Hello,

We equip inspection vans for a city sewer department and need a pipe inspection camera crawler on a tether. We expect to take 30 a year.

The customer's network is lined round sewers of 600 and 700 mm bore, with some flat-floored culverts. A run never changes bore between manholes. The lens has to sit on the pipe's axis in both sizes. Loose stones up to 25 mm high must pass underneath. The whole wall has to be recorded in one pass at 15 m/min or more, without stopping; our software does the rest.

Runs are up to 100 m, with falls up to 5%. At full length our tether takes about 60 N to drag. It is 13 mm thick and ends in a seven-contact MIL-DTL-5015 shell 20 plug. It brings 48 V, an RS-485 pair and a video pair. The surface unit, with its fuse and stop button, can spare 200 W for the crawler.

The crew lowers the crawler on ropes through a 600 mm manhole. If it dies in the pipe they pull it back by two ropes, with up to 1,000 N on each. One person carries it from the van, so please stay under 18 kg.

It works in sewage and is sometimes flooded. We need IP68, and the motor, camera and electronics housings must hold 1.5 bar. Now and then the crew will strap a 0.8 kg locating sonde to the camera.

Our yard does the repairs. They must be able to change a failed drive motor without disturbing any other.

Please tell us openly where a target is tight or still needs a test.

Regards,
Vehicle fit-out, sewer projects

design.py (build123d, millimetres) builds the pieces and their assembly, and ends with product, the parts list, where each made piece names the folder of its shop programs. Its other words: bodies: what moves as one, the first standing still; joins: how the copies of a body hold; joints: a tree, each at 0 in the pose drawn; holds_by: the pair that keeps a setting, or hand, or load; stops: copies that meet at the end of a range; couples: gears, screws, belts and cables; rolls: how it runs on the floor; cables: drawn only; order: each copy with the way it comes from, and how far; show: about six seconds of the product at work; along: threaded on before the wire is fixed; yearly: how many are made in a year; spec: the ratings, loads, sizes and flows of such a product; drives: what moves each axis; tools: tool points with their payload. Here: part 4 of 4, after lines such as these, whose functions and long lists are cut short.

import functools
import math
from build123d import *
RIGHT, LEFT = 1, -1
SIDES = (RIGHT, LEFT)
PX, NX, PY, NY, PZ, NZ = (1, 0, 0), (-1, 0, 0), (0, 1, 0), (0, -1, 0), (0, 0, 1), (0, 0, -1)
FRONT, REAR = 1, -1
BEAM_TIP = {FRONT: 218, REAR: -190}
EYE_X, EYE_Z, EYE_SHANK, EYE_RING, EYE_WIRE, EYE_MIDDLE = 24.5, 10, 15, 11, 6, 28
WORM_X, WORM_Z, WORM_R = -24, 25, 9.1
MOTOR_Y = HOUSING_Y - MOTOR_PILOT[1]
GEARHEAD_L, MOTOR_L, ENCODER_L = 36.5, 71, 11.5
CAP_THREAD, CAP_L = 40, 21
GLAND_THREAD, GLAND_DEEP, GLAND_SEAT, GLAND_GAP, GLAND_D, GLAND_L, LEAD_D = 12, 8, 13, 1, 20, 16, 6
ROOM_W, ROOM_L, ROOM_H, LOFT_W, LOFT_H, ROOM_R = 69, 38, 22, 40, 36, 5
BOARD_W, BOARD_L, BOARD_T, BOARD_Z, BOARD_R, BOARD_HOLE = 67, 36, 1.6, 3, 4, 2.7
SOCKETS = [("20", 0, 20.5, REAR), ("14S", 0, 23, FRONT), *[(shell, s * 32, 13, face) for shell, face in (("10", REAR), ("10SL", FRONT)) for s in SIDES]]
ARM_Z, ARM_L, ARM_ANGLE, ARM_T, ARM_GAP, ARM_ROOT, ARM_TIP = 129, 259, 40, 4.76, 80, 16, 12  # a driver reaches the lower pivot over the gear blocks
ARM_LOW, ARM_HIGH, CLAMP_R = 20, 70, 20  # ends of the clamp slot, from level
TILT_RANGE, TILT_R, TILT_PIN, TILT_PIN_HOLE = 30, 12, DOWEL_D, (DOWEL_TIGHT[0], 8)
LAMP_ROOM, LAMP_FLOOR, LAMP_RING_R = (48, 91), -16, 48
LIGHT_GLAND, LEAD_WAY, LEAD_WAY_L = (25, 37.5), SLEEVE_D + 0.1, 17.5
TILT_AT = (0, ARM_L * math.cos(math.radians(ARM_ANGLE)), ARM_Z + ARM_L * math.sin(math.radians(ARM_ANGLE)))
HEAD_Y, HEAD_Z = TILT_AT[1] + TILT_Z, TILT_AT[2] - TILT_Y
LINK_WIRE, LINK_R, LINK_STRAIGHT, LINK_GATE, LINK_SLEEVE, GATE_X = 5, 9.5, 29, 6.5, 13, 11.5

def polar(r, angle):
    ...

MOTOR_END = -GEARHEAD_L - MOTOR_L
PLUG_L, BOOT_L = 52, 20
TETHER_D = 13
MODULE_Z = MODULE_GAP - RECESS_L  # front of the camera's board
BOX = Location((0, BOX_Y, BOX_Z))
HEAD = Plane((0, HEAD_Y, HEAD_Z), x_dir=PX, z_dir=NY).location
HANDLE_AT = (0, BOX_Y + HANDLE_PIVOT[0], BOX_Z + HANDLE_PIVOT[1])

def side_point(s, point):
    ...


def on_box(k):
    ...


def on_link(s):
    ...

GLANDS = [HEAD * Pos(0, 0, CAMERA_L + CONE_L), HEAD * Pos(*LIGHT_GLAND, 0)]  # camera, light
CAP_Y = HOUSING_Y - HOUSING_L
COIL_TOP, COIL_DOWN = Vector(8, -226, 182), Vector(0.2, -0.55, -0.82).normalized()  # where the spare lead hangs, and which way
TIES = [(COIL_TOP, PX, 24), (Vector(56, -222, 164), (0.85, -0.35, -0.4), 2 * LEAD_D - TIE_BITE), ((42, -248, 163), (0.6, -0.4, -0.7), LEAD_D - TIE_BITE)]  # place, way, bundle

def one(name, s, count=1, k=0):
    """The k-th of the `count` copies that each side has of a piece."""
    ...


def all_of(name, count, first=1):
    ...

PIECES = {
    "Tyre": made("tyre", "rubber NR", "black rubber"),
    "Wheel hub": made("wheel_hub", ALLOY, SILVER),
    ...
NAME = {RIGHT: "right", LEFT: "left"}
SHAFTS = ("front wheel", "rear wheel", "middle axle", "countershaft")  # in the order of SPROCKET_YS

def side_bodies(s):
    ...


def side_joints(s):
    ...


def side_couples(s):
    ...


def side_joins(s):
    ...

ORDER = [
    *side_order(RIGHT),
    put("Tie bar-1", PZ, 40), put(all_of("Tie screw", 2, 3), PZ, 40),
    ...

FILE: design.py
HEAD_COPIES = ["Camera body-1", "Camera O-ring-1", "Camera cap-1", "Camera cap O-ring-1", "Light carrier-1", "Camera module-1", "Light board-1", "Shield O-ring-1", "Light shield-1", "Light bezel-1",
               "Lens ring-1", "Lens O-ring-1", "Dome O-ring-1", "Dome-1", "Dome collar-1", "Desiccant-1", "Port seal-8", "Port screw-8",
               *all_of("Tilt pin", 2), *all_of("Camera screw", 4), *all_of("Gland bush", 2, 3), *all_of("Red gland nut", 2), *all_of("Module spacer", 4),
               *all_of("Module screw", 4), *all_of("Board screw", 3, 5), *all_of("Light screw", 10), *all_of("Pivot bush", 2, 3), *all_of("Pivot screw", 2, 3)]


def cable(d, finish, *stretches):
    """Stretches of (body, points); a point may carry its direction, else it takes that of its neighbours."""
    stops = [(body, *(p if len(p) == 2 else (p, None))) for body, points in stretches for p in map(tuple, points)]
    places = [Vector(p) for _, p, _ in stops]
    legs = [Vector(), *[(q - p).normalized() for p, q in zip(places, places[1:])], Vector()]
    ways = [way or legs[k] + legs[k + 1] for k, (_, _, way) in enumerate(stops)]
    return {"d": d, "finish": finish, "through": [[body, list(p), list(Vector(way).normalized())] for (body, _, _), p, way in zip(stops, places, ways)]}


def spot(place, point, way):
    """A point and a direction that are given in a piece's own frame."""
    frame = Plane(place)
    return tuple(frame.from_local_coords(point)), tuple(frame.from_local_coords(way) - frame.origin)


def coil(turns, first=2):
    """Turns of spare lead, clockwise from the tie: length, width, and how far each stands out from the coil's plane."""
    wide = (Vector(PX) - COIL_DOWN * COIL_DOWN.X).normalized()
    out, points = wide.cross(COIL_DOWN), []
    for length, width, proud in turns:
        for k in range(first if not points else 1, 9):
            c, s = polar(1, 45 * k)
            points.append(COIL_TOP + COIL_DOWN * (length / 2 * (1 - c) + c * (134 - length) / 6 * (k == 8)) + wide * width / 2 * s + out * proud * (0.75 - c / 4))
    return points


def plug_end(k, leaving=True):
    return spot(on_box(k), (0, 0, PLUG_L), PZ if leaving else NZ)


def tied(side):
    """The two motor leads run side by side through one tie."""
    place, way, _ = TIES[1]
    return place + Vector(PZ).cross(Vector(way)).normalized() * side * LEAD_D / 2, way


def motor_lead_end(s):
    return [(side_point(s, (WORM_X, y, WORM_Z)), PY) for y in (CAP_Y - CAP_L - GLAND_GAP - GLAND_L + 3, MOTOR_Y + MOTOR_END - ENCODER_L - 4)]


def rope(s, *points):
    """A wire loop through the quick link, and the yellow rope on it."""
    link, far = on_link(s), LINK_STRAIGHT + LINK_R
    loop = [spot(link, (far + 2.5 + x, 0, z), way) for x, z, way in ((0, 7.5, NX), (-7.5, 0, NZ), (0, -7.5, PX))]
    return [cable(2.5, "stainless steel", ("frame", [points[0], *loop, points[0]])), cable(9, "#d8b62c plastic", ("frame", points))]


LOOP_R, LOFT_WAY = 12, (16, 13, 19)  # the service loops, and the corners where the side leads pass under the loft's edge


def box_wire(k, plug, level):
    """From a socket's solder cups, once round the loft at its own level, to its plug on the drive board. The loop lets the floor lie beside the box, plugged in."""
    _, x, _, face = SOCKETS[k]
    start, stop = (math.degrees(math.atan2(v, u)) for u, v in ((x, face * ROOM_L / 2), plug[:2]))
    turn = 270 + (stop - start - 30) % 360
    loop = [(*polar(LOOP_R, start + 60 + turn * n / 8), level) for n in range(9)]
    way_in = [(math.copysign(LOFT_WAY[0] + 8, x), face * (LOFT_WAY[1] - 3), LOFT_WAY[2] - 1)] if x else []
    way_out = [(plug[0] - math.copysign(5, plug[0]), plug[1], LOFT_WAY[2])] if abs(plug[0]) > LOFT_W / 2 else []
    return cable(1.3, "red plastic", ("frame", [spot(on_box(k), (0, 0, -9), NZ), *[spot(BOX, p, PZ)[0] for p in (*way_in, *loop, *way_out)], spot(BOX, plug, NZ)]))


# Plugs on the drive board: x, y and the height of the mated plug over the box's floor
POWER_PLUG, LINE_PLUG, CAMERA_PLUG, LAMP_PLUG, MOTOR_PLUG = (-19, -13.6, 14.4), (-20, 14, 12.6), (0, 14, 12.6), (21, 14, 12.6), (29.5, 0, 14.4)
LIGHT_PLUG = (29.5, math.degrees(math.atan2(LIGHT_GLAND[1], LIGHT_GLAND[0])))
# Supply, from the surface box, which holds the main fuse and the latching stop button: the stop takes the 48 V off the tether, and so does the gas detector's relay.
#   48 V, 3.7 A peak: tether (2 x 2.5 mm2, RS-485 pair, video pair) > tether socket > J1 (two 3 A contacts and two 0.34 mm2 cores a pole) > 5 A fuse on the drive board
#     The surge diode clamps at 87 V, under the 100 V of all parts on this rail; U1 measures the rail, and above 56 V brakes the motors on the low switches
#     A polymer capacitor for 3 A of ripple and six ceramics feed the bridges' 20 kHz pulses
#   Left motor: MOSFET bridge with a shunt, 1.65 A limit > J3 > right rear socket > grey lead (2 x 0.5 mm2 and 4 Hall cores); right motor: a second bridge > J4 > left rear socket > grey lead
#   Hall encoders: 5 V, 20 mA each, from U4, in the motor leads; their A and B have a pull-up and two RC stages each, and go to the controller U1. No brakes: the bridges short the motors
#   Light: 12 V, 0.9 A, from converter U2 > J6 > right front socket > black lead > light board; U1 dims it by steering U2 between 7.5 and 12 V, and reads its thermistor
#   Camera: 12 V, 0.2 A, from converter U3 > J5 > middle front socket > black lead; its video passes the isolating transformer T1, and goes balanced by J2 onto the tether's pair
#   Commands: RS-485 by J2 and U5; U1 stops both motors when they cease
CABLES = [
    cable(TETHER_D, "black rubber", ("frame", [spot(on_box(0), (0, 0, PLUG_L), PZ), spot(on_box(0), (0, 0, PLUG_L + BOOT_L - 2), PZ), (-9, -219, 162), (-27, -238, 138), (-52, -255, 113), (-74, -274, 87), (-88, -294, 56), (-85, -326, 22), ((-72, -385, 7), (0.2, -1, 0))])),
    cable(LEAD_D, "#55565c rubber", ("frame", [plug_end(3), (-27, -198, 173), (-13, -219, 179), COIL_TOP + Vector(0, 5, 0), TIES[2][:2], *coil([(132, 86, -6), (124, 74, 0), (112, 80, 6), (80, 62, 12), (106, 50, -2), (134, 66, 3)]),
                                               tied(-1), (100, -226, 149), (131, -234, 134), (143, -254, 118), (132, -276, 106), (108, -276, 101), *motor_lead_end(RIGHT)])),
    cable(LEAD_D, "#55565c rubber", ("frame", [plug_end(2), (36, -198, 168), tied(1), *coil([(128, 90, -3), (98, 68, 9), (118, 58, -8), (126, 46, 10), (136, 78, 7)]),
                                               (42, -244, 180), (74, -268, 168), (92, -256, 148), (74, -236, 146), (44, -226, 168),
                                               (COIL_TOP + Vector(0, 0, -6), NX), (-22, -226, 160), (-46, -230, 136), (-60, -250, 114), (-70, -272, 103), (-88, -275, 101), *motor_lead_end(LEFT)])),
    cable(LEAD_D, "black rubber", ("head", [spot(HEAD, (0, 0, MODULE_Z + BOARD_T + 5), PZ), spot(GLANDS[0], (0, 0, GLAND_L), PZ)]),
          ("arms", [(12, 114, 254), (33, 100, 219), (36, 82, 193)]), ("frame", [(32, 67, 171), (13, 58, 157), (-16, 52, 154), (-34, 42, 166), (-27, 28, 181), (-9, 12, 182), plug_end(1, False)])),
    cable(LEAD_D, "black rubber", ("head", [spot(GLANDS[1], (0, 0, -GLAND_SEAT), PZ), spot(GLANDS[1], (0, 0, GLAND_L), PZ)]),
          ("arms", [(27, 155, 296), (30, 118, 250), (20, 92, 210), (-4, 80, 197), (-28, 80, 211), (-33, 84, 238), (-18, 90, 262), (10, 92, 268), (38, 82, 252), (51, 60, 220)]), ("frame", [(42, 24, 186), plug_end(4, False)])),
    cable(1.2, "red plastic", ("head", [spot(GLANDS[1], (0, 0, -GLAND_SEAT), NZ), spot(HEAD, (*polar(LIGHT_PLUG[0] + 3, LIGHT_PLUG[1]), LAMP_FLOOR - BOARD_T - 1.5), (*polar(-1, LIGHT_PLUG[1]), 0))])),
    box_wire(0, POWER_PLUG, 31), box_wire(0, LINE_PLUG, 29), box_wire(1, CAMERA_PLUG, 33),
    box_wire(2, MOTOR_PLUG, 25), box_wire(3, (-MOTOR_PLUG[0], *MOTOR_PLUG[1:]), 23), box_wire(4, LAMP_PLUG, 27),
    *rope(RIGHT, (98, -268, 36), (83, -284, 16), (66, -312, 5), (30, -385, 5)),
    *rope(LEFT, (-98, -284, 22), (-80, -296, 10), (-62, -322, 5), (-30, -385, 5)),
]

product = {
    "name": "Pipe inspection camera crawler",
    "yearly": 30,
    "pieces": PIECES,
    "bodies": {"frame": ["Right gear block-1"], **side_bodies(RIGHT), **side_bodies(LEFT), "arms": [*all_of("Arm", 2), *all_of("Arm stay", 2), *all_of("Stay screw", 4)], "head": HEAD_COPIES, "handle": ["Handle-1"]},
    "joins": [*side_joins(RIGHT), *side_joins(LEFT), *[[pin, "Camera body-1", "press"] for pin in all_of("Tilt pin", 2)], ["Desiccant-1", "Camera cap-1", "glue"], ["Tether boot-1", "Tether plug-1", "glue"]],
    "joints": [
        *side_joints(RIGHT), *side_joints(LEFT),
        {"name": "lift", "type": "hinge", "on": "frame", "moves": "arms", "at": (0, 0, ARM_Z), "axis": PX, "range": [ARM_LOW - ARM_ANGLE, ARM_HIGH - ARM_ANGLE], "holds_by": ["Clamp washer-1", "Arm-1"]},
        {"name": "tilt", "type": "hinge", "on": "arms", "moves": "head", "at": TILT_AT, "axis": PX, "range": [-TILT_RANGE, TILT_RANGE], "holds_by": ["Pivot bush-3", "Arm-1"]},
        {"name": "handle", "type": "hinge", "on": "frame", "moves": "handle", "at": HANDLE_AT, "axis": NX, "range": [-27, 142], "holds_by": ["Wave washer-1", "Handle-1"]},
    ],
    "stops": [*[{"joint": "lift", "at": angle - ARM_ANGLE, "between": ["Arm-1", "Clamp screw-1"]} for angle in (ARM_LOW, ARM_HIGH)],
              *[{"joint": "tilt", "at": angle, "between": ["Tilt pin-1", "Arm-1"]} for angle in (-TILT_RANGE, TILT_RANGE)]],
    "couples": [*side_couples(RIGHT), *side_couples(LEFT)],
    # 1.53 N m x 5 x 0.74 for the worm (friction 0.1) x 0.97 for the chain; the bridges limit the current to 1.65 A, which gives the peak
    "drives": [{"joint": f"{NAME[s]} rear wheel", "by": [one("Gearhead", s), one("Motor shaft", s)], "rated": 5.4, "peak": 7.8, "speed": 252} for s in SIDES],
    "rolls": {"along": PY, "wheels": [[f"{NAME[s]} {SHAFTS[k]}", one("Tyre", s, 2, k)] for s in SIDES for k in range(2)]},
    "tools": [{"on": "Camera body-1", "at": (0, HEAD_Y, HEAD_Z), "payload_kg": 0.8}],  # 2 kg at the arm tips, less the head's 1.2
    "cables": CABLES,
    "order": ORDER,
    "show": [{"light": True, "seconds": 0.5}, {"move": {"lift": 24, "tilt": -24}, "seconds": 1.5}, {"move": {"roll": 450}, "seconds": 2.5, "steady": True},
             {"move": {"lift": -16, "tilt": 16}, "seconds": 1.5}, {"move": {"roll": 0, "lift": 0, "tilt": 0}, "seconds": 2}],
    "spec": {"grams": 15000, "volts": 48, "watts": 200, "ip": 68,
             "loads": [*[{"on": one("Eye bolt", s, 2, 1), "newtons": 1000, "way": NY, "at": side_point(s, (EYE_X, BEAM_TIP[REAR] - EYE_MIDDLE - EYE_RING, EYE_Z))} for s in SIDES], {"on": "Handle-1", "newtons": 300, "way": PZ}, {"joint": "lift", "newton_metres": 10},
                       *[{"in": room, "bar": 1.5} for room in ("Junction box-1", "Motor housing-1", "Camera body-1")]]},
}
